Hello,

We sell robot and model aircraft kits to schools and hobbyists under our own brand, and have them made under contract. We need a digital micro servo of the 9 g class, half a million a year. It is a cheap product, bought by the handful, so cost comes first wherever the function allows.

It must fit frames that are already in use. Their panel opening is 23.5 x 12.7 mm, with two 2 mm screws 27.8 mm apart along its length. There is room for 36 mm over the mounting ears, 18 mm below the mounting face and 17 mm above it, output included. Our horns have a 40-tooth, 4.85 mm spline and a 2 mm centre screw. The lead is 250 mm long with a three-way 2.54 mm plug. Mass is 9 g without lead and horn.

The supply is 4.8 to 6 V. At 6 V we need 0.118 N m at stall for about 3.9 W, and 60 degrees in 0.09 s unloaded. Normal work is 0.3 kg at 10 mm radius. Pulses of 500 to 2,500 microseconds span 180 degrees, and the horn should return to an angle within 1 degree.

Children turn the joints by hand, and models fall. A horn forced either way with 0.3 N m must do no harm, and the servo must then carry on at the right angle without being reset.

Teachers open the servo to show how it works. A small hand tool should do, nothing may fly out, and it must work again afterwards. Use is dry, at -10 to 50 °C.

The maker is a contract manufacturer of small drives. It has a toolroom, machining, gear cutting, presswork, die casting, sintering, moulding, wire forming, heading and electronics assembly, and the usual suppliers of motors, sensors, bearings, fasteners and cable.

Regards,
Product manager, kits

## Design

## What the frame and the horn fix

The body has to pass a 23.5 × 12.7 mm opening, so the case is 23 × 12 mm at its widest. Three loads matter:

- Work: 0.3 kg × 9.81 × 10 mm = 0.029 N m.
- Stall: 0.118 N m, or 11.8 N at a 10 mm horn.
- Forced horn: 0.3 N m, 2.5 times stall. This one decides the strength.

A brushed motor of 8 × 10 × 12 mm gives 0.8 mN m at stall and takes 0.65 A at 6 V, which is 3.9 W. It weighs 3.6 g. Sensor and screws add 1.0 g, so everything else has 4.4 g.

| Choice | Taken | Alternative | Why it loses |
|---|---|---|---|
| Motor | upright, beside the sensor | lying along the case | needs a right-angle stage, to save depth we don't need |
| Reduction | four spur stages | three | see below: 1.8 times the tooth stress |
| Gears | nylon | brass | the final gear alone, about 180 mm³, weighs 1.5 g instead of 0.28 g |
| Forced horn | slip clutch | stronger teeth only | 0.3 N m puts about 143 MPa on the last teeth, and even with 50% glass they bear only about 150 damp |
| Angle sensor | on the output shaft | on the motor side | loses the angle when the clutch slips |

## Fitting 197 : 1 into a 12 mm case

Stall torque asks for 0.118 / (0.0008 × 0.75) = 197 : 1, if the train is 75% efficient. The stages are 47:9, 38:10, 35:11 and 25:8. They zigzag between the output line and one fixed pin, 6.1 mm apart, with the motor 5.7 mm beyond the pin. The largest wheel is 10.05 mm across, and the cover's wall beside it is still 0.73 mm thick.

With three stages each would need 5.8 : 1. An 8-tooth last pinion would then drive 47 teeth, and in the same wheel the module drops from 0.365 to 0.2.

The last mesh carries 0.118 N m / 4.62 mm = 25.5 N at stall. Over 3.35 mm of shared face, with a form factor of 0.37, that is 25.5 / (3.35 × 0.365 × 0.37) = 56 MPa. The last three gears are therefore glass-filled nylon, with 50% glass for the clutch's upper limit. The motor pinion and first gear are lightly loaded and stay unfilled.

## Letting go before the teeth do

The clutch sits between final gear and output shaft, so the teeth see no more than its slip torque. Twelve dogs in the gear's pocket lie between twelve under the shaft's flange. They seat on both flanks, so the clutch adds no play and slips both ways.

The spring is 0.65 mm wire, 3.05 mm mean diameter, with two active coils: 81,500 × 0.65⁴ / (8 × 3.05³ × 2) = 32 N/mm. Fitted 0.85 mm short, it gives 27 N. With greased 56° flanks at 2.63 mm radius that holds 27 × 2.63 × tan 60.6° = 126 N mm. The gear must also slide down against its pinion and guides, and their friction raises the slip torque to an estimated 0.17 N m, with a spread of 0.13 to 0.22.

The spring stands in a cup on the sensor shaft, which is screwed into the output shaft. Its force stays inside this group, so nothing is under load when the cover comes off.

## Carrying the shafts in plastic

All running bearings in the case and gears are plain, with 0.03 mm of play, or 0.05 mm where the final gear slides on the cup. The output's 5 mm journal runs in the cover's roof. Tooth and horn loads in line put about 34 N there at stall. 34 / (5 × 0.75) = 9 MPa is far below the yield of damp nylon, about 40 MPa, so it needs no ball bearing; wear is to be tested. The 1.2 mm sensor shaft forms the lower end and runs in the deck.

The pin is pressed 3.8 mm into the deck and held above by a socket in the cover. Without the socket the third gear would load it as a cantilever: at stall the tangential tooth forces alone give about 155 N mm / 0.17 mm³ = 910 MPa, against a yield of 600 MPa.

One piece, the middle case, sets all three shaft centres at the deck, and one mould half forms them; the top cover holds output and pin above. The centres must stay within 0.05 mm: at the wide limit, with all play taken up, the last mesh keeps an estimated contact ratio of only 1.04.

## Sensor, board and lead

A flat 5 kΩ potentiometer snaps under the deck. Its 220° track leaves 20° beyond each end of travel. If the horn is forced off the track, the wiper's signal is pulled to 0 V, and the controller's program, which is not part of this design, must then turn the output back.

The board lies flat under motor and sensor, whose tabs and legs solder straight into it, so the lead is the only wiring. The lead's three 0.8 mm wires leave through a notch in the bottom cover, and a tongue on the middle case squeezes them by 0.15 mm.

## Pieces for half a million a year

| Piece | Material | Process |
|---|---|---|
| Bottom cover, middle case, top cover | PA6, black | straight-pull injection moulds, 0.5° draft |
| Motor pinion, first gear | PA6 | three-plate moulds |
| Second, third and final gear | PA6-GF50 | three-plate moulds, three gates each |
| Output shaft | acetal, which runs well on nylon | moulded, then tapped M1.6 |
| Sensor shaft | stainless 304 | cold headed, thread rolled |
| Gear pin | stainless 304 | headed, foot knurled |
| Clutch spring | spring steel | coiled, ends ground |
| Board | FR4 | two layers, made in panels |
| Labels | PET | die cut |
| Motor, potentiometer, lead with plug, screws | – | bought |

Straight pull means no side cores: notch, windows and hooks' ledges all open along the draw. Gate scars on the wheels lie in dimples, because the first three wheels overlap only 0.3 mm apart.

## Putting it together and opening it

1. Press the pinion on the motor. Snap the potentiometer into the empty middle case.
2. Slide in the motor, add the board and solder it. Lay in the lead and fit the bottom cover.
3. Press in the pin. Drop on the first, second and third gear, greased.
4. Build the output group on its own and lower it into the potentiometer.
5. Fit the top cover and drive four 1 × 20 mm screws from below. Add the labels, which cross no seam.

A teacher takes off the horn, undoes the four screws with a small cross-head driver and lifts the cover. The pin stays in the deck.

## Check against the brief

| Target | Verdict |
|---|---|
| Opening 23.5 × 12.7 mm | met: 23 × 12.1 mm over the side label; it goes in tilted, lead end first |
| Screws 27.8 mm apart; 36 mm over ears | met: 2.2 mm holes at 27.8 mm; 32.4 mm |
| 18 mm below, 17 mm above | met: 16.0 and 14.9 mm |
| Horn, lead and plug | met: 40 teeth on 4.85 mm, 2 mm screw, 250 mm lead, 2.54 mm plug |
| 9 g | 9 g by budget, no margin; to be weighed |
| 0.118 N m at stall | to be tested: rests on 75% efficiency |
| 60° in 0.09 s | to be tested: needs 22,000 rpm with the train's drag; the bare motor does 27,000 |
| 3.9 W at stall, 4.8 to 6 V | met at 6 V: 6 × 0.65; torque falls with voltage, to about 0.118 × 4.8 / 6 = 0.094 N m |
| 0.3 kg at 10 mm | a quarter of stall torque; heating to be tested |
| 180° | the track allows it; firmware sets the ends, to be tested |
| Return within 1° | to be tested: gears and bores leave an estimated 2° of play, so the horn gives way for a moment when the load changes side. The sensor sits on the output shaft, so the controller then brings the horn back. The deck's bore is at most 0.05 mm wider than the shaft; 0.025 mm either way, at a wiper about 3 mm off the axis, is 0.5°, and a 10-bit converter's step is 220° / 1,024 = 0.2°. That leaves 0.3° for the firmware's dead band |
| Horn forced with 0.3 N m | to be tested, with falls of a whole model: the clutch should slip first, at 0.22 N m or less, and the sensor keeps the angle |
| Opening by hand | to be tested: nothing is left under spring load, but the same screws hold the bottom cover, which is then loose and needs a snap on its lips, not in the model yet. The screws also go into nylon again and again; how many openings the threads bear has to be found |
| -10 to 50 °C | to be tested: stiff grease when cold, softer nylon when hot |
| Low cost | not costed; the maker has to price pieces and moulds at half a million a year before release |

Weak spots:

- The slip torque depends on grease. Its lower limit is just above stall; at its upper limit the last teeth see about 105 MPa, near the strength of damp nylon with 30% glass. Second, third and final gear therefore have 50% glass, good for about 150 MPa damp, which adds less than 0.1 g. The whole train is still to be tried at 50 °C.
- Running bores need +0.02 / -0.01 mm, closer than general moulding, so ground core pins form them.
- The pin's socket bears on only 0.8 mm of length; its creep has to be worked out.
- At the clutch's upper limit, with the horn's load in the worst direction, the sensor shaft sees about 90 N mm / 0.17 mm³ = 530 MPa, close to its yield of 600 MPa. The sharp corner under its collar needs a radius, with a chamfer on the second gear's bore to clear it, and fatigue there a sum.
- The sensor shaft's square fits the potentiometer four ways, so a teacher who lifts the output group out must put it back as it was. If it went in a quarter turn off, refitting the horn at mid-travel cures it: 90° is exactly ten of the 40 spline teeth. A keyed shaft end in a keyed hole would rule it out; the hole has to be asked of the potentiometer's supplier.
- There are no seals; dry use asks for none.

design.py (build123d, millimetres) builds the pieces and their assembly, and ends with product, the parts list, where each made piece names the folder of its shop programs. Its other words: bodies: what moves as one, the first standing still; joins: how the copies of a body hold; joints: a tree, each at 0 in the pose drawn; holds_by: the pair that keeps a setting, or hand, or load; couples: gears, screws, belts and cables; followers: pushed along until they touch; springs: their two ends; cables: drawn only; order: each copy with the way it comes from, and how far; show: about six seconds of the product at work; beside: lies by the product; yearly: how many are made in a year; spec: the ratings, loads, sizes and flows of such a product; turn: leaves its place by turning; drives: what moves each axis; tools: tool points with their payload; tolerances: datums, sizes and fits that matter, by piece.

FILE: design.py
import math

from build123d import *


OPENED = True

# Case. Heights that end in _Z count from the floor.
CASE_L, CASE_W, CORNER_R = 23.0, 12.0, 1.0  # at the seam, where the case is widest
SEAM_Z, DECK_Z = 5.3, 16.0
WALL, DECK_T, DRAFT = 0.8, 1.2, 0.5
SCREW_X, SCREW_Y, SCREW_HOLE = 10.2, 4.7, 1.2
POST_R = 1.15  # corner posts round the screws
COLLAR_D, COLLAR_H, COLLAR_DRAFT = 1.9, 0.9, 2
HEAD_ROOM, HEAD_ROOM_H, HEAD_ROOM_DRAFT = 2.5, 0.6, 20
LIP_L, LIP_T, LIP_H = 14.0, 0.4, 0.7
WINDOW_X, WINDOW_Y, WINDOW_L, WINDOW_W = -4.7, 4.75, 4.0, 1.2
LEDGE_W, LEDGE_DROP = 0.4, 0.5
RIB_T, RIB_Y, MOTOR_PAD_D = 0.6, 2.0, 2.4
MOTOR_ROOM_D = 10.28  # at the seam; with draft the relieved posts stay 0.05 clear of the can
CRUSH, CRUSH_W, CRUSH_RAMP, CRUSH_X, CRUSH_PITCH = 0.05, 0.4, 0.8, -4.6, 6.0  # ribs that grip the potentiometer, also once the nylon has swollen
NOTCH_W, NOTCH_DRAFT, LEAD_GRIP = 3.8, 3, 0.15  # the tongue squeezes the wires by LEAD_GRIP

# Fits and edges. The running bores are moulded on ground core pins, to +0.02 and -0.01.
RUN_PLAY, SEAT_PLAY, SLIP_PLAY, GAP = 0.03, 0.02, 0.05, 0.1
END_PLAY = 0.15  # of each stack of gears under the cover; wheels that overlap stand twice as far apart
PRESS = 0.012  # every press fit has a knurl or a square as well
LEAD_IN, BLEND, EDGE_R = 0.3, 0.2, 0.1

# Shaft lines
OUTPUT_X, PIN_CENTRES, MOTOR_CENTRES = -5.5, 6.1, 5.7
PIN_X = OUTPUT_X + PIN_CENTRES
MOTOR_X = PIN_X + MOTOR_CENTRES
PIN_D, PIN_TOP_Z, PIN_EDGE = 1.2, 26.3, 0.15
PIN_L, KNURL_L = 14.0, 2.5
SENSOR_D, SENSOR_Z, SENSOR_SQUARE, SENSOR_END = 1.2, 12.2, 0.85, 2.9
STUD_D, STUD_L, STUD_PITCH = 1.6, 2.1, 0.35  # the sensor shaft's upper end, M1.6
SPRING_SEAT_Z, SPRING_SEAT_T = 21.45, 0.3  # the sensor shaft's collar
CUP_D, CUP_H, CUP_ROOM_H = 4.4, 0.9, 1.1  # the collar is cupped; its rim is the final gear's lower guide
PIN_BOSS_D, SHAFT_BOSS_D, GEAR_ROOM_D = 2.8, 3.6, 10.35

# Top cover; heights from its underside
COVER_H, TURRET_H = 6.7, 10.9
TURRET_D, LOBE_D, TURRET_EDGE, TURRET_BLEND = 11.4, 5.6, 0.3, 0.4
NOSE_L, NOSE_H = 1.2, 0.7
EAR_SPAN, EAR_T, EAR_R, EAR_BLEND, SLOT_R = 32.4, 2.1, 0.7, 0.3, 0.4
EAR_PITCH, EAR_HOLE, EAR_SLOT = 27.8, 2.2, 1.3  # 9 g servo bay: opening 23.5 x 12.7, two 2 mm screws
EAR_POCKET_L, EAR_POCKET_W, EAR_POCKET_H, EAR_POCKET_Y = 3.0, 2.8, 1.0, 3.6
TURRET_WALL, COVER_POST_R, PILOT_DEPTH, COLLAR_SLOT = 0.7, 1.45, 5.3, 0.3
SOCKET_D, SOCKET_ROOT_D = 2.2, 3.0
COVER_BESIDE, COVER_TURN = (-22.3, -16.3), -5

# Labels, without their print
LABEL_T, LABEL_R = 0.1, 0.4
SIDE_LABEL_L, SIDE_LABEL_H = 21.0, 10.2
TOP_LABEL_L, TOP_LABEL_W, TOP_LABEL_X = 6.3, 10.3, 6.7

# Gear train, 197 : 1. Each stage: module, centres; teeth, shift and tip diameter of the pinion; teeth and tip diameter of the wheel; backlash.
# The contact ratios are 1.37, 1.40, 1.43 and 1.26. With the centres 0.05 too wide and the play of every bore taken up
# (0.08, 0.095, 0.095 and 0.11 in all) they are 1.11, 1.08, 1.09 and 1.04. With the centres 0.05 too close the bores' play keeps them free.
STAGES = [(0.2, MOTOR_CENTRES, 9, 0.55, 2.34, 47, 9.9, 0.03),
          (0.25, PIN_CENTRES, 10, 0.4, 3.16, 38, 10.05, 0.035),
          (0.265, PIN_CENTRES, 11, 0.2, 3.57, 35, 9.65, 0.035),
          (0.365, PIN_CENTRES, 8, 0.3, 3.86, 25, 9.75, 0.04)]
PRESSURE_ANGLE, TIP_GAP, CENTRE_TOLERANCE = 20, 0.06, 0.05
FIRST_Z, SECOND_Z, THIRD_Z, FINAL_Z, THIRD_TOP_Z, FINAL_TOP_Z = 16.1, 17.5, 19.1, 21.75, 25.1, 25.2
FIRST_FACE, SECOND_FACE, THIRD_FACE = 1.1, 1.3, 1.8
DISH_D, FIRST_WEB, SECOND_WEB, THIRD_DISH_D, THIRD_WEB = 7.6, 0.9, 1.0, 7.0, 1.3
PINION_L = 2.0
GATES, GATE_R, GATE_D, GATE_SCAR, DIMPLE_D, DIMPLE_H = 3, 2.9, 0.5, 0.2, 1.2, 0.3  # each gate's scar lies sunk in a dimple
FINAL_GATE_R = 3.2  # clear of the cup's bore

# Output shaft
FLANGE_Z, FLANGE_D, FLANGE_T, JOURNAL_D = 25.3, 6.0, 0.6, 5.0
SPLINE_TEETH, SPLINE_D, SPLINE_DEPTH = 40, 4.85, 0.15  # 40T servo spline, 4.85 over its whole length, with no taper
SPLINE_Z, TIP_Z, TIP_EDGE = 27.4, 30.9, 0.3
HORN_MOUTH_D, HORN_MOUTH_L = 2.0, 1.0
HORN_PILOT_D, HORN_HOLE_L = 1.6, 3.4  # for a 2 x 4 tapping screw through a horn of 1 or more

# Overload clutch: a coil spring presses twelve dogs in the final gear's scalloped pocket between twelve dogs under the output shaft's flange.
# They seat on both flanks, so there is no play, and nothing moves up to the stall torque. Under overload the gear sinks 0.39 and clicks on.
# The spring gives 27 N seated and 40 N on a crest; 0.05 of wear or of error in its seats changes that by 1.6 N.
# Greased (friction 0.08) it lets go at 0.17 N m, either way; friction of 0.05 to 0.11 and 7% on the spring spread that from 0.13 to 0.22.
DOGS, POCKET_D, SCALLOP_D, SCALLOP_DEPTH = 12, 6.1, 1.6, 0.25
DOG_INNER_D, FLANK_ANGLE, CREST_R, DOG_H, CREST_Z = 4.5, 56, 0.4, 0.46, 25.15  # flank and crest at the mean radius
GUIDE_D, HAT_D, HAT_TOP_D, SPRING_ROOM_D = 2.3, 4.5, 3.9, 3.85
SPRING_WIRE, SPRING_D, SPRING_COILS, SPRING_L, SPRING_FREE = 0.65, 3.7, 2, 3.2, 4.05  # active coils, with closed and ground ends

# Motor, size 1012
MOTOR_BUSH_D, MOTOR_BUSH_H, MOTOR_SHAFT_D = 3.7, 1.1, 0.8
MOTOR_D, MOTOR_FLATS, MOTOR_L, MOTOR_CAP = 10.0, 8.0, 12.0, 1.8
MOTOR_BOSS_D, MOTOR_BOSS_H, MOTOR_TAB_Y, MOTOR_TAB_D = 3.2, 1.2, 3.3, 0.6
ARMATURE_D, ARMATURE_L, AIR_GAP = 6.4, 9.0, 0.2
KNURL_RIBS, KNURL_H, MOTOR_KNURL_L = 10, 0.02, 1.4

# Potentiometer
POT_L, POT_W, POT_H, POT_CORNER = 9.0, 9.8, 3.0, 2.0
POT_ROTOR_D, POT_ROTOR_H, POT_HUB_D = 7.0, 1.9, 3.0
POT_TAB_L, POT_TAB_T, POT_HOOK, POT_SLIT, POT_TAB_ROOT = WINDOW_L - GAP, 0.35, 0.35, 0.3, 0.4
POT_LEG_X, POT_LEG_PITCH, POT_LEG_D, POT_LEG_CRANK = 1.4, 2.0, 0.45, 0.8

# Board
BOARD_L, BOARD_W, BOARD_T, BOARD_CORNER, BOARD_HOLE = 20.6, 9.9, 0.8, 2.6, 3.6
MOTOR_TAB_HOLE, POT_LEG_HOLE, LEG_TAIL = 0.8, 0.7, 0.4
LEAD_PAD_X, LEAD_PAD_PITCH = -8.6, 1.2

WIRE_D, WIRE_PITCH, WIRE_BEND_R = 0.8, 0.85, 2.5
COIL_AT, COIL_R, COIL_TURN, TAIL_L = (2.2, 12.1), 4.6, 2690, 5.0
PLUG_L, PLUG_W, PLUG_T, PLUG_PITCH = 14.0, 7.8, 2.6, 2.54  # three-way servo plug, 2.54 pitch

# Case screws
SCREW_D, SCREW_L, SCREW_THREAD_L, SCREW_PITCH, SCREW_PILOT = 1.0, 20, 5, 0.35, 0.8
SCREW_HEAD_D, SCREW_HEAD_H, SCREWS_APART = 1.8, 0.5, 1.5

SLOPE = math.tan(math.radians(DRAFT))
MIDDLE_H = DECK_Z - SEAM_Z
DECK_L, DECK_W = CASE_L - 2 * MIDDLE_H * SLOPE, CASE_W - 2 * MIDDLE_H * SLOPE
CEILING_Z = DECK_Z - DECK_T  # motor and potentiometer seat here
BOARD_Z = CEILING_Z - MOTOR_L - BOARD_T
LEAD_Z = BOARD_Z - WIRE_D / 2
FINAL_FACE = FINAL_TOP_Z - FINAL_Z
SECOND_TOP_Z = SPRING_SEAT_Z - SPRING_SEAT_T  # the sensor shaft's collar rests here
STUD_HOLE_L = TIP_Z - HORN_HOLE_L - FLANGE_Z
DOG_R = (DOG_INNER_D + FLANGE_D) / 4
FLANK = math.radians(FLANK_ANGLE)
CLUTCH_LIFT = 2 * CREST_R * (1 - math.cos(FLANK)) + 2 * (DOG_R * math.tan(math.pi / DOGS / 2) - CREST_R * math.sin(FLANK)) * math.tan(FLANK)
CORNERS = [(i * SCREW_X, j * SCREW_Y) for i in (-1, 1) for j in (-1, 1)]
COLLARS = [(-SCREW_X, -SCREW_Y), (SCREW_X, SCREW_Y)]
MOTOR_TABS = [(MOTOR_X, -MOTOR_TAB_Y), (MOTOR_X, MOTOR_TAB_Y)]
POT_LEGS = [(POT_LEG_X, k * POT_LEG_PITCH) for k in (-1, 0, 1)]
PLUG_PLACE = Location((*COIL_AT, 0), COIL_TURN) * Location((TAIL_L, -COIL_R, 0))
UP = (Align.CENTER, Align.CENTER, Align.MIN)
DOWN = (Align.CENTER, Align.CENTER, Align.MAX)


def polar(radius, degrees):
    return radius * math.cos(math.radians(degrees)), radius * math.sin(math.radians(degrees))


def level(z):
    return Plane.XY.offset(z)


# Case: black nylon, which fills the thin walls round the screws and under the turret


def room(length, width, z, depth, post_r=POST_R):
    """The inside of a case piece, open at z: a drafted rectangle less the four corner posts."""
    with BuildPart() as inside:
        with BuildSketch(level(z)):
            Rectangle(length - 2 * WALL, width - 2 * WALL)
            with GridLocations(2 * (SCREW_X + post_r), 2 * (SCREW_Y + post_r), 2, 2):
                RectangleRounded(4 * post_r, 4 * post_r, post_r, mode=Mode.SUBTRACT)
        extrude(amount=depth)
        draft(inside.faces() - inside.faces().filter_by(Axis.Z), level(z), math.copysign(DRAFT, depth))
        fillet(inside.faces().sort_by(Axis.Z)[-1 if depth > 0 else 0].edges(), BLEND)
    return inside.part


def motor_relief(z, depth):
    """What the two posts beside the motor give up for its can; open at z."""
    with BuildPart() as relief:
        with BuildSketch(level(z)):
            with Locations((MOTOR_X, 0)):
                Circle(MOTOR_ROOM_D / 2)
                Rectangle(MOTOR_FLATS + 2 * GAP, 2 * SCREW_Y, mode=Mode.INTERSECT)
        extrude(amount=depth, taper=DRAFT)
    return relief.part


def lead_notch(reach):
    """The lead's notch in the bottom cover, from just inside the end wall outward."""
    with BuildPart() as notch:
        with BuildSketch(Plane.YZ.offset(1.5 * WALL - CASE_L / 2)):
            with Locations((0, SEAM_Z)):
                Trapezoid(NOTCH_W, SEAM_Z - LEAD_Z + WIRE_D / 2, 90 - NOTCH_DRAFT, rotation=180, align=(Align.CENTER, Align.MIN))
        extrude(amount=-reach)
    return notch.part


def make_bottom_cover():
    """Origin on the floor."""
    with BuildPart() as cover:
        with BuildSketch(level(SEAM_Z)):
            RectangleRounded(CASE_L, CASE_W, CORNER_R)
        extrude(amount=-SEAM_Z, taper=DRAFT)
        fillet(cover.faces().sort_by(Axis.Z)[0].edges(), BLEND)
        # Recesses for the screw heads
        with BuildSketch(level(HEAD_ROOM_H)):
            with GridLocations(CASE_L, CASE_W, 2, 2):
                RectangleRounded(2 * HEAD_ROOM, 2 * HEAD_ROOM, POST_R)
        extrude(amount=-HEAD_ROOM_H, taper=-HEAD_ROOM_DRAFT, mode=Mode.SUBTRACT)
        # Locating lips along the long walls
        with BuildSketch(level(SEAM_Z)):
            with GridLocations(0, CASE_W - 2 * WALL + LIP_T, 1, 2):
                Rectangle(LIP_L, LIP_T)
        extrude(amount=LIP_H)
        chamfer(cover.edges().filter_by(Axis.X).group_by(Axis.Z)[-1].sort_by(Axis.Y)[::3], BLEND / 2)
        add(room(CASE_L, CASE_W, SEAM_Z, WALL - SEAM_Z), mode=Mode.SUBTRACT)
        add(motor_relief(SEAM_Z, WALL - SEAM_Z), mode=Mode.SUBTRACT)
        with Locations(*CORNERS):
            Cylinder(SCREW_HOLE / 2, SEAM_Z, align=UP, mode=Mode.SUBTRACT)
        # Pad that keeps the motor up in its seat
        with Locations((MOTOR_X, 0, WALL)):
            Cylinder(MOTOR_PAD_D / 2, CEILING_Z - MOTOR_L - MOTOR_BOSS_H - GAP - WALL, align=UP)
        add(lead_notch(2 * WALL), mode=Mode.SUBTRACT)
    return cover.part


def make_middle_case():
    """Origin on the seam."""
    ceiling = CEILING_Z - SEAM_Z
    with BuildPart() as case:
        with BuildSketch():
            RectangleRounded(CASE_L, CASE_W, CORNER_R)
        extrude(amount=MIDDLE_H, taper=DRAFT)
        fillet(case.faces().sort_by(Axis.Z)[-1].edges(), EDGE_R)
        add(room(CASE_L, CASE_W, 0, ceiling), mode=Mode.SUBTRACT)
        add(motor_relief(0, ceiling), mode=Mode.SUBTRACT)
        # Rebates for the bottom cover's lips
        Box(LIP_L + GAP, CASE_W - 2 * WALL + 2 * LIP_T + SLIP_PLAY, LIP_H + GAP, align=UP, mode=Mode.SUBTRACT)
        # Tongue that fills the notch and grips the lead
        with BuildSketch(Plane.YZ.offset(-CASE_L / 2)):
            Trapezoid(NOTCH_W - 2 * GAP, SEAM_Z - LEAD_Z - WIRE_D / 2 + LEAD_GRIP, 90 - NOTCH_DRAFT, rotation=180, align=(Align.CENTER, Align.MIN))
        extrude(amount=WALL)
        # Boss of the gear pin; a partition and two ribs hold the motor by its flats
        with BuildSketch(level(ceiling)):
            with Locations((PIN_X, 0)):
                Circle(PIN_BOSS_D / 2)
            with Locations((MOTOR_X - (MOTOR_FLATS + SLIP_PLAY + WALL) / 2, 0)):
                Rectangle(WALL, CASE_W - WALL)
            with Locations((MOTOR_X + (MOTOR_FLATS + SLIP_PLAY + RIB_T) / 2, 0)):
                with GridLocations(0, 2 * RIB_Y, 1, 2):
                    Rectangle(RIB_T, RIB_T)
        extrude(amount=-POT_H)
        # Six crush ribs centre the potentiometer and keep it from turning
        sides = [(CRUSH_X + i * CRUSH_PITCH / 2, j * POT_W / 2, j * 90) for i in (-1, 1) for j in (-1, 1)]
        for x, y, outward in [*sides, (OUTPUT_X - POT_L / 2, 0, 180), (OUTPUT_X + POT_L / 2, 0, 0)]:
            with BuildSketch(Plane(origin=(x, y, ceiling), x_dir=(*polar(1, outward), 0), z_dir=(*polar(1, outward - 90), 0))):
                Polygon((-CRUSH, 0), (-CRUSH, CRUSH_RAMP - POT_H), (LEAD_IN, -POT_H), (WALL, -POT_H), (WALL, 0), align=None)
            extrude(amount=CRUSH_W / 2, both=True)
        # Bearing of the sensor shaft, cut back for the first gear; the second gear rides on it
        with BuildSketch(level(MIDDLE_H)):
            with Locations((OUTPUT_X, 0)):
                Circle(SHAFT_BOSS_D / 2)
            with Locations((PIN_X, 0)):
                Circle(GEAR_ROOM_D / 2, mode=Mode.SUBTRACT)
        extrude(amount=SECOND_Z - DECK_Z)
        with Locations((OUTPUT_X, 0, ceiling)):
            Cylinder((SENSOR_D + RUN_PLAY) / 2, SECOND_Z - CEILING_Z, align=UP, mode=Mode.SUBTRACT)
        # Groove under the first gear's gates, which run closest of all
        with BuildSketch(level(MIDDLE_H)):
            with Locations((PIN_X, 0)):
                Circle(GATE_R + DIMPLE_D / 2)
                Circle(GATE_R - DIMPLE_D / 2, mode=Mode.SUBTRACT)
        extrude(amount=-GATE_SCAR, mode=Mode.SUBTRACT)
        # Seat of the first gear, and the pin's hole
        with Locations((PIN_X, 0, MIDDLE_H)):
            Cylinder(PIN_BOSS_D / 2, FIRST_Z - DECK_Z, align=UP)
        with Locations((PIN_X, 0, PIN_TOP_Z - PIN_L - SEAM_Z)):
            Cylinder((PIN_D - PRESS) / 2, PIN_L, align=UP, mode=Mode.SUBTRACT)
        # Seat of the motor's bush
        with Locations((MOTOR_X, 0, ceiling)):
            Cylinder((MOTOR_BUSH_D + SEAT_PLAY) / 2, DECK_T, align=UP, mode=Mode.SUBTRACT)
        # Two collars locate the top cover; 1.9 across
        with BuildSketch(level(MIDDLE_H)):
            with Locations(*COLLARS):
                Circle(COLLAR_D / 2)
        extrude(amount=COLLAR_H, taper=COLLAR_DRAFT)
        with Locations(*CORNERS):
            Cylinder(SCREW_HOLE / 2, MIDDLE_H + COLLAR_H, align=UP, mode=Mode.SUBTRACT)
            Cone(SCREW_HOLE / 2 + ceiling * SLOPE, SCREW_HOLE / 2, ceiling, align=UP, mode=Mode.SUBTRACT)
        # Windows, with ledges for the potentiometer's hooks
        with Locations((WINDOW_X, 0, MIDDLE_H)):
            with GridLocations(0, 2 * WINDOW_Y, 1, 2):
                Box(WINDOW_L, WINDOW_W, DECK_T, align=DOWN, mode=Mode.SUBTRACT)
            with GridLocations(0, 2 * WINDOW_Y - LEDGE_W, 1, 2):
                Box(WINDOW_L, WINDOW_W + LEDGE_W, LEDGE_DROP, align=DOWN, mode=Mode.SUBTRACT)
    return case.part


def make_top_cover():
    """Origin on its underside, which seats on the deck."""
    ceiling, roof, socket = COVER_H - WALL, FLANGE_Z + FLANGE_T + END_PLAY - DECK_Z, THIRD_TOP_Z + END_PLAY - DECK_Z
    towers = [(OUTPUT_X, TURRET_D / 2), (PIN_X, LOBE_D / 2)]
    with BuildPart() as cover:
        with BuildSketch():
            RectangleRounded(DECK_L, DECK_W, EAR_R)
        extrude(amount=COVER_H, taper=DRAFT)
        with BuildSketch(Plane.XZ):
            with Locations((DECK_L / 2, COVER_H)):
                Polygon((-NOSE_L, 0), (0, -NOSE_H), (0, 0), align=None)
        extrude(amount=DECK_W, both=True, mode=Mode.SUBTRACT)
        fillet(cover.edges().filter_by(lambda edge: edge.bounding_box().min.Z > EAR_T), EDGE_R)
        # Ears, blended into the end walls, with their slotted holes
        with BuildSketch():
            RectangleRounded(EAR_SPAN + 2 * EAR_R, DECK_W + 2 * EAR_R, EAR_R)
        extrude(amount=EAR_T)
        fillet(cover.faces().filter_by(Axis.Z).sort_by(Axis.Z)[1].inner_wires()[0].edges(), EAR_BLEND)
        with BuildSketch():
            RectangleRounded(EAR_SPAN, DECK_W, EAR_R)
        extrude(amount=COVER_H, taper=DRAFT, mode=Mode.INTERSECT)
        with BuildSketch() as slots:
            with GridLocations(EAR_PITCH, 0, 2, 1):
                Circle(EAR_HOLE / 2)
            with GridLocations(EAR_SPAN, 0, 2, 1):
                Rectangle(EAR_SPAN - EAR_PITCH, EAR_SLOT)
            with GridLocations(EAR_SPAN + 2 * EAR_HOLE, 0, 2, 1):
                Rectangle(2 * EAR_HOLE, 2 * EAR_HOLE)
            fillet([v for v in slots.vertices() if EAR_SLOT / 4 < abs(v.Y) < EAR_HOLE / 2], SLOT_R)
        extrude(amount=EAR_T, mode=Mode.SUBTRACT)
        # The ears are cored from below against sink marks
        with BuildSketch():
            with GridLocations(EAR_PITCH, 2 * EAR_POCKET_Y, 2, 2):
                RectangleRounded(EAR_POCKET_L, EAR_POCKET_W, SLOT_R)
        extrude(amount=EAR_POCKET_H, mode=Mode.SUBTRACT)
        # Turret over the final gear, lobe over the pin
        with BuildSketch(level(COVER_H)) as turret:
            for x, r in towers:
                with Locations((x, 0)):
                    Circle(r)
            fillet([v for v in turret.vertices() if abs(v.Y) > TURRET_BLEND], TURRET_BLEND)
        extrude(amount=TURRET_H - COVER_H, taper=DRAFT)
        fillet(cover.faces().sort_by(Axis.Z)[-1].edges(), TURRET_EDGE)
        # Gear room
        add(room(DECK_L, DECK_W, 0, ceiling, COVER_POST_R), mode=Mode.SUBTRACT)
        for x, r in towers:
            with Locations((x, 0, 0)):
                Cone(GEAR_ROOM_D / 2, GEAR_ROOM_D / 2 - ceiling * SLOPE, ceiling, align=UP, mode=Mode.SUBTRACT)
            with Locations((x, 0, ceiling)):
                Cone(r - TURRET_WALL, r - TURRET_WALL - (roof - ceiling) * SLOPE, roof - ceiling, align=UP, mode=Mode.SUBTRACT)
        # Upper bearing of the output shaft
        with Locations((OUTPUT_X, 0, roof)):
            Cylinder((JOURNAL_D + RUN_PLAY) / 2, TURRET_H - roof, align=UP, mode=Mode.SUBTRACT)
            Cone(JOURNAL_D / 2 + EDGE_R, JOURNAL_D / 2, EDGE_R, align=UP, mode=Mode.SUBTRACT)
        # Socket for the gear pin's upper end; its face keeps the third gear down
        with Locations((PIN_X, 0, socket)):
            Cone(SOCKET_D / 2, SOCKET_ROOT_D / 2, roof - socket, align=UP)
            Cylinder((PIN_D + SEAT_PLAY) / 2, PIN_TOP_Z + GAP - DECK_Z - socket, align=UP, mode=Mode.SUBTRACT)
            Cone(PIN_D / 2 + EDGE_R, PIN_D / 2, EDGE_R, align=UP, mode=Mode.SUBTRACT)
        # Pilot holes of the screws; a round and a long socket for the collars
        with Locations(*CORNERS):
            Cylinder(SCREW_PILOT / 2, PILOT_DEPTH, align=UP, mode=Mode.SUBTRACT)
        with BuildSketch():
            with Locations(COLLARS[0]):
                Circle((COLLAR_D + RUN_PLAY) / 2)
            with Locations(COLLARS[1]):
                SlotCenterToCenter(COLLAR_SLOT, COLLAR_D + RUN_PLAY)
        extrude(amount=COLLAR_H + GAP, mode=Mode.SUBTRACT)
        # Recess for the label
        with BuildSketch(level(COVER_H)):
            with Locations((TOP_LABEL_X, 0)):
                RectangleRounded(TOP_LABEL_L + 2 * GAP, TOP_LABEL_W + 2 * GAP, LABEL_R + GAP)
        extrude(amount=-LABEL_T, mode=Mode.SUBTRACT)
    return cover.part


def label(length, width):
    with BuildPart() as film:
        with BuildSketch():
            RectangleRounded(length, width, LABEL_R)
        extrude(amount=LABEL_T)
    return film.part


def make_side_label():
    return label(SIDE_LABEL_L, SIDE_LABEL_H)


def make_top_label():
    return label(TOP_LABEL_L, TOP_LABEL_W)


# Gears: greased nylon, glass-filled from the second gear on. Bending stress at stall (pinion, wheel), with one tooth loaded and the centres
# at their widest: 12 and 12, 25 and 26, 49 and 51, 56 and 57 MPa. It is 1.4 times that when the clutch lets go, and 1.9 times at the clutch's upper limit.


def involute(angle):
    return math.tan(angle) - angle


def gear_outline(teeth, module, shift, backlash, tip_d, root_r, tooth_at):
    """Involute teeth with round roots; one tooth points to the angle tooth_at."""
    alpha, step = math.radians(PRESSURE_ANGLE), 360 / teeth
    base_r, tip_r = module * teeth / 2 * math.cos(alpha), tip_d / 2
    half_tooth = (math.pi / 2 + 2 * shift * math.tan(alpha) - backlash / module / 2) / teeth
    foot_r = max(base_r, root_r + 0.2 * module)
    radii = [foot_r + (tip_r - foot_r) * (k / 4) ** 1.5 for k in range(5)]
    flank = [(r, math.degrees(half_tooth + involute(alpha) - involute(math.acos(base_r / r)))) for r in radii]
    with BuildSketch() as outline:
        with BuildLine():
            for k in range(teeth):
                middle = tooth_at + k * step
                rising = [polar(r, middle - half) for r, half in flank]
                falling = [polar(r, middle + half) for r, half in reversed(flank)]
                Spline(rising)
                ThreePointArc(rising[-1], polar(tip_r, middle), falling[0])
                Spline(falling)
                ThreePointArc(falling[-1], polar(root_r, middle + step / 2), polar(foot_r, middle + step - flank[0][1]))
        make_face()
    return outline.sketch


def pinion_outline(stage, mate_at):
    """The stage's pinion, with a tooth toward its wheel."""
    module, centres, teeth, shift, tip_d, _, wheel_tip_d, backlash = STAGES[stage]
    return gear_outline(teeth, module, shift, backlash, tip_d, centres - wheel_tip_d / 2 - TIP_GAP, mate_at)


def wheel_outline(stage, mate_at):
    """The stage's wheel, shifted to suit the centres, with a gap toward its pinion."""
    module, centres, pinion_teeth, pinion_shift, pinion_tip_d, teeth, tip_d, backlash = STAGES[stage]
    alpha, both = math.radians(PRESSURE_ANGLE), pinion_teeth + teeth
    working = math.acos(module * both / 2 * math.cos(alpha) / centres)
    shift = (involute(working) - involute(alpha)) * both / (2 * math.tan(alpha)) - pinion_shift
    return gear_outline(teeth, module, shift, backlash, tip_d, centres - pinion_tip_d / 2 - TIP_GAP, mate_at + 180 / teeth)


def gate_dimples(radius=GATE_R):
    """What is cut from a gear's underside, so that no gate scar stands out."""
    with BuildPart() as dimples:
        with PolarLocations(radius, GATES):
            Cone(DIMPLE_D / 2, DIMPLE_D / 2 - GAP, DIMPLE_H, align=UP)
            with Locations((0, 0, DIMPLE_H)):
                Cylinder(GATE_D / 2, GATE_SCAR, align=DOWN, mode=Mode.SUBTRACT)
    return dimples.part


def compound_gear(stage, driver_at, driven_at, face, dish_d, web, height, shaft_d):
    """The dished wheel of one stage under the pinion of the next. Origin on the wheel's underside."""
    with BuildPart() as gear:
        extrude(wheel_outline(stage, driver_at), amount=face, dir=(0, 0, 1))
        with Locations((0, 0, web)):
            Cone(dish_d / 2 - (face - web), dish_d / 2, face - web, align=UP, mode=Mode.SUBTRACT)
        extrude(pinion_outline(stage + 1, driven_at), amount=height, dir=(0, 0, 1))
        Cylinder((shaft_d + RUN_PLAY) / 2, height, align=UP, mode=Mode.SUBTRACT)
        chamfer(gear.faces().sort_by(Axis.Z)[0].inner_wires()[0].edges(), LEAD_IN)
        add(gate_dimples(), mode=Mode.SUBTRACT)
    return gear.part


def make_motor_pinion():
    with BuildPart() as pinion:
        extrude(pinion_outline(0, 180), amount=PINION_L, dir=(0, 0, 1))
        Cylinder((MOTOR_SHAFT_D - PRESS) / 2, PINION_L, align=UP, mode=Mode.SUBTRACT)
        chamfer(pinion.faces().sort_by(Axis.Z)[0].inner_wires()[0].edges(), BLEND / 2)
    return pinion.part


def make_first_gear():
    return compound_gear(0, 0, 180, FIRST_FACE, DISH_D, FIRST_WEB, THIRD_Z - FIRST_Z, PIN_D)


def make_second_gear():
    return compound_gear(1, 0, 0, SECOND_FACE, DISH_D, SECOND_WEB, SECOND_TOP_Z - SECOND_Z, SENSOR_D)


def make_third_gear():
    return compound_gear(2, 180, 180, THIRD_FACE, THIRD_DISH_D, THIRD_WEB, THIRD_TOP_Z - THIRD_Z, PIN_D)


def dogs(height, inner_d, outer_d):
    """A ring of clutch dogs that stand on z = 0, one on +x. They widen with the radius, so that two rings touch along a line as they ride up."""
    shoulder_y, shoulder_z = CREST_R * math.sin(FLANK), height - CREST_R * (1 - math.cos(FLANK))
    foot_y = shoulder_y + shoulder_z / math.tan(FLANK)
    with BuildPart() as dog:
        for x in (inner_d / 2 - LEAD_IN, outer_d / 2 + LEAD_IN):
            with BuildSketch(Plane.YZ.offset(x)):
                with BuildLine():
                    Polyline((shoulder_y, shoulder_z), (foot_y, 0), (-foot_y, 0), (-shoulder_y, shoulder_z))
                    ThreePointArc((-shoulder_y, shoulder_z), (0, height), (shoulder_y, shoulder_z))
                make_face()
                scale(by=(x / DOG_R, 1, 1), about=(0, 0, 0))
        loft(ruled=True)
    with BuildPart() as ring:
        with PolarLocations(0, DOGS):
            add(dog.part)
        Cylinder(outer_d / 2, 2 * height, align=UP, mode=Mode.INTERSECT)
        Cylinder(inner_d / 2, 2 * height, align=UP, mode=Mode.SUBTRACT)
    return ring.part


def make_final_gear():
    """Origin on its underside."""
    floor = CREST_Z - DOG_H - FINAL_Z
    with BuildPart() as gear:
        extrude(wheel_outline(3, 0), amount=FINAL_FACE, dir=(0, 0, 1))
        # Scalloped pocket of the clutch, with a dog between each two scallops
        with BuildSketch(level(floor)):
            Circle(POCKET_D / 2)
            with PolarLocations((POCKET_D - SCALLOP_D) / 2 + SCALLOP_DEPTH, DOGS, 180 / DOGS):
                Circle(SCALLOP_D / 2)
        extrude(amount=FINAL_FACE - floor, mode=Mode.SUBTRACT)
        with Locations((0, 0, floor)):
            add(dogs(DOG_H, HAT_TOP_D, POCKET_D + 4 * SCALLOP_DEPTH))
            # The hat roofs the spring's room, and slides on the sensor shaft
            Cone(HAT_D / 2, HAT_TOP_D / 2, FINAL_FACE - floor, align=UP)
        with BuildSketch(Plane.XZ) as section:
            Rectangle(SPRING_ROOM_D / 2, SPRING_SEAT_Z + SPRING_L - FINAL_Z, align=Align.MIN)
            fillet(section.vertices().group_by(Axis.Y)[-1].sort_by(Axis.X)[-1], EDGE_R)
        revolve(axis=Axis.Z, mode=Mode.SUBTRACT)
        # Bore that slides on the sensor shaft's cup; with the hat it keeps the gear upright under the tooth force
        Cylinder((CUP_D + SLIP_PLAY) / 2, CUP_ROOM_H, align=UP, mode=Mode.SUBTRACT)
        with Locations((0, 0, CUP_ROOM_H)):
            Cone((CUP_D + SLIP_PLAY) / 2, SPRING_ROOM_D / 2, LEAD_IN, align=UP, mode=Mode.SUBTRACT)
        chamfer(gear.faces().sort_by(Axis.Z)[0].inner_wires()[0].edges(), EDGE_R)
        Cylinder((GUIDE_D + RUN_PLAY) / 2, FINAL_FACE, align=UP, mode=Mode.SUBTRACT)
        add(gate_dimples(FINAL_GATE_R), mode=Mode.SUBTRACT)
    return gear.part


# Output shaft, clutch spring and pins


def spline_outline(d, depth):
    tooth = [(d / 2 - depth, -0.4), (d / 2, -0.15), (d / 2, 0.15), (d / 2 - depth, 0.4)]  # radius, share of the pitch
    return [polar(r, (k + share) * 360 / SPLINE_TEETH) for k in range(SPLINE_TEETH) for r, share in tooth]


def make_output_shaft():
    """Origin under the flange. Acetal, which runs on the nylon of cover and gear."""
    foot, tip = SPLINE_Z - FLANGE_Z, TIP_Z - FLANGE_Z
    with BuildPart() as shaft:
        with BuildSketch():
            Polygon(*spline_outline(SPLINE_D, SPLINE_DEPTH), align=None)
        extrude(amount=tip)
        with BuildSketch(Plane.XZ):
            with Locations((SPLINE_D / 2, tip)):
                Polygon((-TIP_EDGE, 0), (TIP_EDGE, -2 * TIP_EDGE), (TIP_EDGE, 0), align=None)
        revolve(axis=Axis.Z, mode=Mode.SUBTRACT)
        Cylinder(JOURNAL_D / 2, foot - LEAD_IN, align=UP)
        with Locations((0, 0, foot)):
            Cone(JOURNAL_D / 2, SPLINE_D / 2 + SEAT_PLAY, LEAD_IN, align=DOWN)
        Cylinder(FLANGE_D / 2, FLANGE_T, align=UP)
        # Dogs of the clutch
        with Locations(Location((0, 0, 0), 180 / DOGS) * Rot(180, 0, 0)):
            add(dogs(FLANGE_Z - CREST_Z + CLUTCH_LIFT, DOG_INNER_D, FLANGE_D - GAP))
        # The sensor shaft is screwed in up to its shoulder, with a locking patch: it holds 20 N mm, and the slipping clutch drags with 9
        Cylinder(STUD_D / 2, STUD_HOLE_L, align=UP, mode=Mode.SUBTRACT)
        # Hole of the horn screw
        with Locations((0, 0, tip)):
            Cone(HORN_PILOT_D / 2, HORN_MOUTH_D / 2, HORN_MOUTH_L, align=DOWN, mode=Mode.SUBTRACT)
            Cylinder(HORN_PILOT_D / 2, HORN_HOLE_L, align=DOWN, mode=Mode.SUBTRACT)
    return shaft.part


def make_clutch_spring():
    """The coil spring's envelope, as fitted."""
    with BuildPart() as spring:
        with BuildSketch():
            Circle(SPRING_D / 2)
            Circle(SPRING_D / 2 - SPRING_WIRE, mode=Mode.SUBTRACT)
        extrude(amount=SPRING_L)
    return spring.part


def pin_profile(d, length, edge):
    """Half section of a pin with chamfered ends, as (radius, height)."""
    r = d / 2
    return [(0, 0), (r - edge, 0), (r, edge), (r, length - edge), (r - edge, length), (0, length)]


def make_gear_pin():
    """Knurled at its foot, so that it stays in the deck while the cover is off."""
    with BuildPart() as pin:  # the knurl is rolled on but not drawn
        with BuildSketch(Plane.XZ):
            Polygon(*pin_profile(PIN_D, PIN_L, PIN_EDGE), align=None)
        revolve(axis=Axis.Z)
    return pin.part


def sensor_profile(stud_d=STUD_D):
    """Half section of the sensor shaft, as (radius, height)."""
    r, cup_r, room_r, guide_r, stud_r = SENSOR_D / 2, CUP_D / 2, SPRING_ROOM_D / 2, GUIDE_D / 2, stud_d / 2
    seat, shoulder = SPRING_SEAT_Z - SENSOR_Z, FLANGE_Z - SENSOR_Z
    rim, top = seat + CUP_H, shoulder + STUD_L
    return [(0, 0), (r - LEAD_IN, 0), (r, LEAD_IN), (r, seat - SPRING_SEAT_T),
            (cup_r, seat - SPRING_SEAT_T), (cup_r, rim - EDGE_R), (cup_r - EDGE_R, rim), (room_r, rim), (room_r, seat),
            (guide_r, seat), (guide_r, shoulder - EDGE_R), (guide_r - EDGE_R, shoulder), (stud_r, shoulder), (stud_r, top - BLEND), (stud_r - BLEND, top), (0, top)]


def make_sensor_shaft():
    """A square for the potentiometer, a journal, a cupped collar that carries the clutch spring, two guides for the final gear, and a stud for the output shaft."""
    with BuildPart() as shaft:
        with BuildSketch(Plane.XZ):
            Polygon(*sensor_profile(), align=None)
        revolve(axis=Axis.Z)
        with BuildSketch():
            Circle(SENSOR_D)
            Rectangle(SENSOR_SQUARE, SENSOR_SQUARE, mode=Mode.SUBTRACT)
        extrude(amount=SENSOR_END, mode=Mode.SUBTRACT)
    return shaft.part


# Electrics and standard parts


def make_board():
    """The bare board; origin on its underside, in the middle of the case."""
    with BuildPart() as board:
        with BuildSketch() as outline:
            Rectangle(BOARD_L, BOARD_W)
            chamfer(outline.vertices(), BOARD_CORNER)
            with Locations((MOTOR_X, 0)):
                Circle(BOARD_HOLE / 2, mode=Mode.SUBTRACT)
            with Locations(*MOTOR_TABS):
                Circle(MOTOR_TAB_HOLE / 2, mode=Mode.SUBTRACT)
            with Locations(*POT_LEGS):
                Circle(POT_LEG_HOLE / 2, mode=Mode.SUBTRACT)
        extrude(amount=BOARD_T)
    return board.part


def make_motor():
    """Can with magnets, bush, end cap and two tabs; origin on the front face."""
    with BuildPart() as motor:
        with BuildSketch():
            Circle(MOTOR_D / 2)
            Rectangle(MOTOR_FLATS, MOTOR_D, mode=Mode.INTERSECT)
        extrude(amount=-MOTOR_L)
        chamfer(motor.faces().sort_by(Axis.Z)[-1].edges(), LEAD_IN)
        Cylinder(MOTOR_BUSH_D / 2, MOTOR_BUSH_H, align=UP)
        chamfer(motor.faces().sort_by(Axis.Z)[-1].edges(), LEAD_IN)
        with Locations((0, 0, -MOTOR_L)):
            Cylinder(MOTOR_BOSS_D / 2, MOTOR_BOSS_H, align=DOWN)
            with GridLocations(0, 2 * MOTOR_TAB_Y, 1, 2):
                Cylinder(MOTOR_TAB_D / 2, BOARD_T + LEG_TAIL, align=DOWN)
            Cylinder((MOTOR_SHAFT_D + RUN_PLAY) / 2, MOTOR_L + MOTOR_BUSH_H, align=UP, mode=Mode.SUBTRACT)
        with Locations((0, 0, MOTOR_CAP - MOTOR_L - AIR_GAP)):
            Cylinder(ARMATURE_D / 2 + AIR_GAP, ARMATURE_L + 2 * AIR_GAP, align=UP, mode=Mode.SUBTRACT)
    return motor.part


def make_motor_rotor():
    """Shaft and armature; origin on the motor's front face."""
    knurl = [polar(MOTOR_SHAFT_D / 2 + KNURL_H * (-1) ** k, k * 180 / KNURL_RIBS) for k in range(2 * KNURL_RIBS)]
    with BuildPart() as rotor:
        with Locations((0, 0, GAP - MOTOR_L)):
            Cylinder(MOTOR_SHAFT_D / 2, MOTOR_L + FIRST_Z + PINION_L - CEILING_Z - 2 * GAP, align=UP)
        with Locations((0, 0, MOTOR_CAP - MOTOR_L)):
            Cylinder(ARMATURE_D / 2, ARMATURE_L, align=UP)
        with BuildSketch(level(FIRST_Z + BLEND - CEILING_Z)):
            Polygon(*knurl, align=None)
        extrude(amount=MOTOR_KNURL_L)
    return rotor.part


def make_potentiometer():
    """Housing with two hooks and three cranked legs; origin on the axis, on the face that seats under the deck."""
    ledge, tab_y = DECK_T - LEDGE_DROP + GAP, WINDOW_Y - WINDOW_W / 2 + SLIP_PLAY
    root_x, leg_x, crank_z = POT_L / 2 - POT_LEG_CRANK, POT_LEG_X - OUTPUT_X, -POT_H - POT_LEG_CRANK
    with BuildPart() as pot:
        with BuildSketch() as outline:
            Rectangle(POT_L, POT_W)
            chamfer(outline.vertices().group_by(Axis.X)[0], POT_CORNER)
        extrude(amount=-POT_H)
        # Each hook stands free in a recess, so that it bends over its whole length
        root = POT_TAB_ROOT - POT_H
        with Locations((WINDOW_X - OUTPUT_X, 0, 0)):
            with GridLocations(0, POT_W, 1, 2):
                Box(POT_TAB_L + 2 * POT_SLIT, POT_W - 2 * (tab_y - POT_SLIT), -root, align=DOWN, mode=Mode.SUBTRACT)
        with BuildSketch(Plane.YZ.offset(WINDOW_X - OUTPUT_X)):
            with Locations((tab_y, 0)):
                Polygon((0, root), (POT_TAB_T, root), (POT_TAB_T, DECK_T), (0, DECK_T), (-POT_HOOK, ledge + SLIP_PLAY), (-POT_HOOK, ledge), (0, ledge), align=None)
            mirror(about=Plane.YZ)
        extrude(amount=POT_TAB_L / 2, both=True)
        Cylinder(POT_ROTOR_D / 2 + SLIP_PLAY, POT_ROTOR_H + 2 * SLIP_PLAY, align=DOWN, mode=Mode.SUBTRACT)
        Cylinder(POT_HUB_D / 2 + SLIP_PLAY, POT_H, align=DOWN, mode=Mode.SUBTRACT)
        for _, y in POT_LEGS:
            with BuildLine() as leg:
                FilletPolyline((root_x, y, BLEND - POT_H), (root_x, y, crank_z), (leg_x, y, crank_z), (leg_x, y, BOARD_Z - LEG_TAIL - CEILING_Z), radius=POT_LEG_D)
            with BuildSketch(Plane(leg.line @ 0, z_dir=leg.line % 0)):
                Circle(POT_LEG_D / 2)
            sweep()
    return pot.part


def make_potentiometer_rotor():
    """Wiper disc with a square hole right through, so that the shaft can slide in it under thrust; origin as for the housing."""
    with BuildPart() as rotor:
        with Locations((0, 0, -SLIP_PLAY)):
            Cylinder(POT_ROTOR_D / 2, POT_ROTOR_H, align=DOWN)
            Cylinder(POT_HUB_D / 2, POT_H - SLIP_PLAY, align=DOWN)
        Box(SENSOR_SQUARE - PRESS, SENSOR_SQUARE - PRESS, POT_H, align=DOWN, mode=Mode.SUBTRACT)
    return rotor.part


def make_case_screw():
    """Origin under the head; the shank points to -z."""
    with BuildPart() as screw:
        Cylinder(SCREW_D / 2, SCREW_L, align=DOWN)
        chamfer(screw.faces().sort_by(Axis.Z)[0].edges(), LEAD_IN)
        Cylinder(SCREW_HEAD_D / 2, SCREW_HEAD_H, align=UP)
        fillet(screw.faces().sort_by(Axis.Z)[-1].edges(), BLEND)
        with Locations((0, 0, SCREW_HEAD_H)):
            with PolarLocations(0, 2, angular_range=180):
                Box(SCREW_D, SCREW_D / 4, LEAD_IN, align=DOWN, mode=Mode.SUBTRACT)
    return screw.part


def make_plug():
    """Origin on its underside, at the end where the wires enter. Two chamfers key it."""
    latch_x, latch_l, latch_w, latch_h, mouth, mouth_l, key = 9.5, 2.2, 1.5, 0.5, 0.9, 6, 0.5
    with BuildPart() as plug:
        Box(PLUG_L, PLUG_W, PLUG_T, align=(Align.MIN, Align.CENTER, Align.MIN))
        chamfer(plug.edges().filter_by(Axis.X).group_by(Axis.Z)[-1], key)
        with GridLocations(0, PLUG_PITCH, 1, 3):
            with Locations((latch_x, 0, PLUG_T)):
                Box(latch_l, latch_w, latch_h, align=DOWN, mode=Mode.SUBTRACT)
            with Locations((PLUG_L - mouth_l / 2, 0, PLUG_T / 2)):
                Box(mouth_l, mouth, mouth, mode=Mode.SUBTRACT)
    return plug.part


def lead_wire(k):
    """The way of wire k (-1 ground, 0 supply, 1 signal): from its pad through the notch, round the corner, down the coil, into the plug."""
    side, notch_x = k * WIRE_PITCH, 1.5 * WALL - CASE_L / 2
    radius, top, rise = COIL_R - side, WIRE_D / 2 + COIL_TURN / 360 * WIRE_PITCH, WIRE_PITCH - side
    way = [((LEAD_PAD_X, k * LEAD_PAD_PITCH, LEAD_Z), (-1, 0, 0)),
           ((notch_x, side, LEAD_Z), (-1, 0, 0)),
           ((notch_x - WIRE_BEND_R, side + WIRE_BEND_R, LEAD_Z + rise), (0, 1, rise / WIRE_BEND_R)),
           ((-SCREW_X, COIL_AT[1] - radius, top / 2 + rise), (CASE_L, 0, top))]
    steps = round(COIL_TURN / 45)
    for i in range(steps + 1):
        heading = COIL_TURN * i / steps
        x, y = polar(radius, heading - 90)
        way.append(((COIL_AT[0] + x, COIL_AT[1] + y, top + (WIRE_D / 2 - top) * i / steps), (*polar(1, heading), 0)))
    way.append((tuple((PLUG_PLACE * Location((0, k * PLUG_PITCH, PLUG_T / 2))).position), (*polar(1, COIL_TURN), 0)))
    return [["case", at, heading] for at, heading in way]

if __name__ == "__main__":
    if OPENED:
        cover_place = Location((*COVER_BESIDE, 0), COVER_TURN)
        lying = Location((SCREW_L / 2, 0, 0), (0, 90 - math.degrees(math.atan2(SCREW_HEAD_D - SCREW_D, 2 * SCREW_L)), 0))
        screw_places = [cover_place * Location((-SCREWS_APART, DECK_W / 2 + (k + 1) * SCREWS_APART, SCREW_HEAD_D / 2), 180 * k) * lying for k in range(4)]
    else:
        cover_place = Location((0, 0, DECK_Z))
        screw_places = [Location((x, y, HEAD_ROOM_H), (180, 0, 0)) for x, y in CORNERS]
    case_screw = make_case_screw()
    assembly = Compound(children=[
        Location((0, 0, 0)) * make_bottom_cover(),  # Bottom cover-1
        Location((0, 0, SEAM_Z)) * make_middle_case(),  # Middle case-1
        cover_place * make_top_cover(),  # Top cover-1
        cover_place * Location((TOP_LABEL_X, 0, COVER_H - LABEL_T)) * make_top_label(),  # Top label-1
        Location((0, -(CASE_W + DECK_W) / 4, SEAM_Z + MIDDLE_H / 2), (90 - DRAFT, 0, 0)) * make_side_label(),  # Side label-1
        Location((MOTOR_X, 0, FIRST_Z)) * make_motor_pinion(),  # Motor pinion-1
        Location((PIN_X, 0, FIRST_Z)) * make_first_gear(),  # First gear-1
        Location((OUTPUT_X, 0, SECOND_Z)) * make_second_gear(),  # Second gear-1
        Location((PIN_X, 0, THIRD_Z)) * make_third_gear(),  # Third gear-1
        Location((OUTPUT_X, 0, FINAL_Z)) * make_final_gear(),  # Final gear-1
        Location((OUTPUT_X, 0, SPRING_SEAT_Z)) * make_clutch_spring(),  # Clutch spring-1
        Location((OUTPUT_X, 0, FLANGE_Z)) * make_output_shaft(),  # Output shaft-1
        Location((OUTPUT_X, 0, SENSOR_Z)) * make_sensor_shaft(),  # Sensor shaft-1
        Location((PIN_X, 0, PIN_TOP_Z - PIN_L)) * make_gear_pin(),  # Gear pin-1
        Location((MOTOR_X, 0, CEILING_Z)) * make_motor(),  # Motor-1
        Location((MOTOR_X, 0, CEILING_Z)) * make_motor_rotor(),  # Motor rotor-1
        Location((OUTPUT_X, 0, CEILING_Z)) * make_potentiometer(),  # Potentiometer-1
        Location((OUTPUT_X, 0, CEILING_Z)) * make_potentiometer_rotor(),  # Potentiometer rotor-1
        Location((0, 0, BOARD_Z)) * make_board(),  # Board-1
        PLUG_PLACE * make_plug(),  # Plug-1
        *[place * case_screw for place in screw_places],  # Case screw
    ])

MOTOR = "brushed DC micro motor 1012, 8 x 10 x 12, 6 V, 0.65 A and 0.8 mNm at stall, 27000 rpm, knurled shaft"
POTENTIOMETER = "flat hollow-shaft servo potentiometer 5 kOhm, no end stops, 220 degrees of track"
SCREWS = [f"Case screw-{n + 1}" for n in range(len(CORNERS))]
RATIOS = [-wheel / pinion for _, _, pinion, _, _, wheel, _, _ in STAGES]
TRAVEL, STALL_TORQUE = 90, 0.118  # degrees each way; N m at 6 V
ABOVE, BELOW = [0, 0, 1], [0, 0, -1]
SWEEP = [{"move": {"output.turn": TRAVEL}, "seconds": 0.8}, {"move": {"output.turn": -TRAVEL}, "seconds": 1.4}]

COVER_LIFT = TIP_Z + 1
COVER_POLE = (Vector(COVER_BESIDE) + Vector(-COVER_BESIDE[1], COVER_BESIDE[0]) / math.tan(math.radians(COVER_TURN / 2))) / 2
COVER_BODY = {"top cover": ["Top cover-1", "Top label-1"]} if OPENED else {}
COVER_JOINT = [{"name": "cover", "type": "turn-slide", "on": "case", "moves": "top cover", "at": tuple(COVER_POLE), "axis": ABOVE,
                "range": {"slide": [0, COVER_LIFT], "turn": [0, -COVER_TURN]}, "loose": True}] if OPENED else []
COVER_ON = [{"move": {"cover.slide": COVER_LIFT}, "seconds": 0.6}, {"move": {"cover.turn": -COVER_TURN}, "seconds": 0.6},
            {"move": {"cover.slide": DECK_Z}, "seconds": 0.6}] if OPENED else []

product = {
    "name": "9 g digital micro servo with plastic gears and overload clutch",
    "yearly": 500000,
    "pieces": {
        "Bottom cover": {"folder": "bottom_cover", "material": "PA6", "finish": "black plastic"},
        "Middle case": {"folder": "middle_case", "material": "PA6", "finish": "black plastic"},
        "Top cover": {"folder": "top_cover", "material": "PA6", "finish": "black plastic"},
        "Top label": {"folder": "top_label", "material": "PET", "finish": "#101010 plastic"},
        "Side label": {"folder": "side_label", "material": "PET", "finish": "#101010 plastic"},
        "Motor pinion": {"folder": "motor_pinion", "material": "PA6", "finish": "white plastic"},
        "First gear": {"folder": "first_gear", "material": "PA6", "finish": "white plastic"},
        "Second gear": {"folder": "second_gear", "material": "PA6-GF50", "finish": "white plastic"},
        "Third gear": {"folder": "third_gear", "material": "PA6-GF50", "finish": "white plastic"},
        "Final gear": {"folder": "final_gear", "material": "PA6-GF50", "finish": "white plastic"},
        "Clutch spring": {"folder": "clutch_spring", "material": "spring steel", "finish": "steel"},
        "Output shaft": {"folder": "output_shaft", "material": "acetal (POM)", "finish": "black plastic",
                         "threads": [{"male": False, "d": STUD_D, "pitch": STUD_PITCH, "from": [0, 0, 0], "to": [0, 0, STUD_HOLE_L]}]},
        # Both pins are of half-hard drawn wire, yield 600 MPa or more
        "Sensor shaft": {"folder": "sensor_shaft", "material": "stainless steel 304", "finish": "steel",
                         "threads": [{"male": True, "d": STUD_D, "pitch": STUD_PITCH, "from": [0, 0, FLANGE_Z + STUD_PITCH - SENSOR_Z], "to": [0, 0, FLANGE_Z + STUD_L - SENSOR_Z]}]},
        "Gear pin": {"folder": "gear_pin", "material": "stainless steel 304", "finish": "steel"},
        "Board": {"folder": "board", "material": "FR4", "finish": "green plastic"},
        "Motor": {"bought": MOTOR, "material": "steel", "finish": "zinc steel", "grams": 2.5},
        "Motor rotor": {"bought": MOTOR, "material": "steel", "finish": "steel", "grams": 1.1},
        "Potentiometer": {"bought": POTENTIOMETER, "material": "PBT-GF30", "finish": "black plastic", "grams": 0.4},
        "Potentiometer rotor": {"bought": POTENTIOMETER, "material": "acetal (POM)", "finish": "black plastic", "grams": 0.1},
        "Plug": {"bought": "three-way servo plug, 2.54 pitch, 6 V 2 A, on a 250 mm lead", "material": "PBT-GF30", "finish": "black plastic", "grams": 0.4},
        "Case screw": {"bought": "pan-head tapping screw for plastics 1 x 20, cross recess", "material": "steel", "finish": "nickel", "grams": 0.13,
                       "threads": [{"male": True, "d": SCREW_D, "pitch": -SCREW_PITCH, "from": [0, 0, -SCREW_L], "to": [0, 0, SCREW_THREAD_L - SCREW_L]}]},
    },
    "bodies": {
        "case": ["Bottom cover-1"],
        "output shaft": ["Output shaft-1", "Sensor shaft-1", "Potentiometer rotor-1", "Clutch spring-1"],
        "final gear": ["Final gear-1"],
        "third gear": ["Third gear-1"],
        "second gear": ["Second gear-1"],
        "first gear": ["First gear-1"],
        "rotor": ["Motor rotor-1", "Motor pinion-1"],
        **COVER_BODY,
    },
    "joins": [
        *([["Middle case-1", "Bottom cover-1", "rests"]] if OPENED else []),  # until the screws are in
        ["Gear pin-1", "Middle case-1", "press"],
        ["Potentiometer-1", "Middle case-1", "snap"],
        ["Motor-1", "Board-1", "solder"],
        ["Potentiometer-1", "Board-1", "solder"],
        ["Motor pinion-1", "Motor rotor-1", "press"],
        ["Sensor shaft-1", "Potentiometer rotor-1", "press"],
        ["Top label-1", "Top cover-1", "glue"],
        ["Side label-1", "Middle case-1", "glue"],
    ],
    "joints": [
        # The range is the controller's; the output has no stop. When the clutch slips, the final gear sinks as far as the output shaft
        # rises out of it, so the shaft stays where it is, with the sensor shaft's collar on the second gear
        {"name": "output", "type": "turn-slide", "on": "case", "moves": "final gear", "at": [OUTPUT_X, 0, FINAL_Z], "axis": ABOVE,
         "range": {"slide": [-CLUTCH_LIFT, 0], "turn": [-TRAVEL, TRAVEL]}},
        {"name": "clutch", "type": "turn-slide", "on": "final gear", "moves": "output shaft", "at": [OUTPUT_X, 0, FINAL_Z], "axis": ABOVE,
         "range": {"slide": [0, CLUTCH_LIFT], "turn": [-180, 180]}, "holds_by": ["Output shaft-1", "Final gear-1"]},
        {"name": "third gear", "type": "hinge", "on": "case", "moves": "third gear", "at": [PIN_X, 0, THIRD_Z], "axis": ABOVE},
        {"name": "second gear", "type": "hinge", "on": "case", "moves": "second gear", "at": [OUTPUT_X, 0, SECOND_Z], "axis": ABOVE},
        {"name": "first gear", "type": "hinge", "on": "case", "moves": "first gear", "at": [PIN_X, 0, FIRST_Z], "axis": ABOVE},
        {"name": "rotor", "type": "hinge", "on": "case", "moves": "rotor", "at": [MOTOR_X, 0, CEILING_Z], "axis": ABOVE},
        *COVER_JOINT,
    ],
    "couples": [
        {"follows": "third gear", "drive": "output.turn", "ratio": RATIOS[3], "between": ["Third gear-1", "Final gear-1"]},
        {"follows": "second gear", "drive": "third gear", "ratio": RATIOS[2], "between": ["Second gear-1", "Third gear-1"]},
        {"follows": "first gear", "drive": "second gear", "ratio": RATIOS[1], "between": ["First gear-1", "Second gear-1"]},
        {"follows": "rotor", "drive": "first gear", "ratio": RATIOS[0], "between": ["Motor pinion-1", "First gear-1"]},
    ],
    "followers": [{"joint": "clutch.slide", "between": ["Output shaft-1", "Final gear-1"], "toward": -1},
                  {"joint": "output.slide", "between": ["Sensor shaft-1", "Second gear-1"], "toward": -1}],
    "springs": [{"copy": "Clutch spring-1", "from": ["output shaft", [OUTPUT_X, 0, SPRING_SEAT_Z]], "to": ["final gear", [OUTPUT_X, 0, SPRING_SEAT_Z + SPRING_L]]}],
    # 0.8 mNm x 197 at 75% gives the stall torque; 22000 rpm, with the train's drag, is 60 degrees in 0.09 s
    "drives": [{"joint": "output.turn", "by": ["Motor-1", "Motor rotor-1"], "rated": 0.03, "peak": STALL_TORQUE, "speed": 667, "brake": False}],
    # The load acts on the user's horn, 10 mm off the axis, where it asks 0.03 N m
    "tools": [{"on": "Output shaft-1", "at": [OUTPUT_X, 0, TIP_Z], "payload_kg": 0.3}],
    # Rails: 4.8 to 6 V, 0.65 A at stall, from the host by the red and brown wires to J1; 3.3 V, 5 mA, from regulator U3.
    # Motor: H-bridge U2 (1.8 A), by its two tabs in the board. Potentiometer: across 3.3 V, wiper to controller U1, by its three legs.
    # R2 and C8 filter the wiper and pull it to 0 V off the track; U1 then turns the output back the way it left.
    # Command: 500 to 2500 us on the orange wire, through R1 to U1. No brake and no stop button: the host cuts the supply.
    # The controller's program is not part of this design.
    "cables": [{"d": WIRE_D, "finish": f"{colour} plastic", "through": lead_wire(k)} for k, colour in ((-1, "brown"), (0, "red"), (1, "orange"))],
    "order": [
        {"group": "motor", "steps": [
            {"put": ["Motor-1", "Motor rotor-1"]},
            {"put": ["Motor pinion-1"], "from": ABOVE, "travel": 5}]},
        {"group": "output", "steps": [
            {"put": ["Output shaft-1"]},
            {"put": ["Final gear-1"], "from": BELOW, "travel": 5},
            {"put": ["Clutch spring-1"], "from": BELOW, "travel": 5},
            {"put": ["Sensor shaft-1"], "from": BELOW, "travel": 6}]},
        {"put": ["Middle case-1"]},
        {"put": ["Potentiometer-1", "Potentiometer rotor-1"], "from": BELOW, "travel": 14},  # pushed home by its housing, while the case is empty
        {"put": ["@motor"], "from": BELOW, "travel": 16},
        {"put": ["Board-1"], "from": BELOW, "travel": 5},  # over the legs and tabs, and soldered in place
        {"put": ["Bottom cover-1"], "from": BELOW, "travel": 8},
        {"put": ["Plug-1"], "from": ABOVE, "travel": 10},  # it comes with the board, on its lead
        {"put": ["Gear pin-1"], "from": ABOVE, "travel": 8},
        {"put": ["First gear-1"], "from": ABOVE, "travel": 12},
        {"put": ["Second gear-1"], "from": ABOVE, "travel": 12},
        {"put": ["Third gear-1"], "from": ABOVE, "travel": 10},
        {"put": ["@output"], "from": ABOVE, "travel": 16},
        {"put": ["Top cover-1"], "from": ABOVE, "travel": 18},
        {"put": SCREWS, "from": ABOVE if OPENED else BELOW, "travel": 22},
        {"put": ["Top label-1"], "from": ABOVE, "travel": 8},
        {"put": ["Side label-1"], "from": [0, -1, 0], "travel": 3},
    ],
    "beside": SCREWS if OPENED else [],
    "show": [*SWEEP, *COVER_ON, *SWEEP, {"move": {"output.turn": 0}, "seconds": 0.6}],
    # 9 g is without the lead; 3.9 W is at stall
    "spec": {"grams": 9, "volts": 6, "watts": 3.9, "celsius": [-10, 50], "loads": [{"joint": "output.turn", "newton_metres": STALL_TORQUE}]},
    "tolerances": {
        "Middle case": {"datums": [[0, -SCREW_Y, MIDDLE_H], [PIN_X, 0, MIDDLE_H - DECK_T]],
                        "features": [{"at": [x, 0, MIDDLE_H - DECK_T / 2], "position": 2 * CENTRE_TOLERANCE} for x in (OUTPUT_X, MOTOR_X)]},
        "Top cover": {"datums": [[0, -DECK_W / 2 + WALL / 2, 0], [PIN_X, 0, PIN_TOP_Z - LEAD_IN - DECK_Z]],
                      "features": [{"at": [OUTPUT_X, 0, TURRET_H - LEAD_IN], "position": 2 * CENTRE_TOLERANCE}]},
    },
}
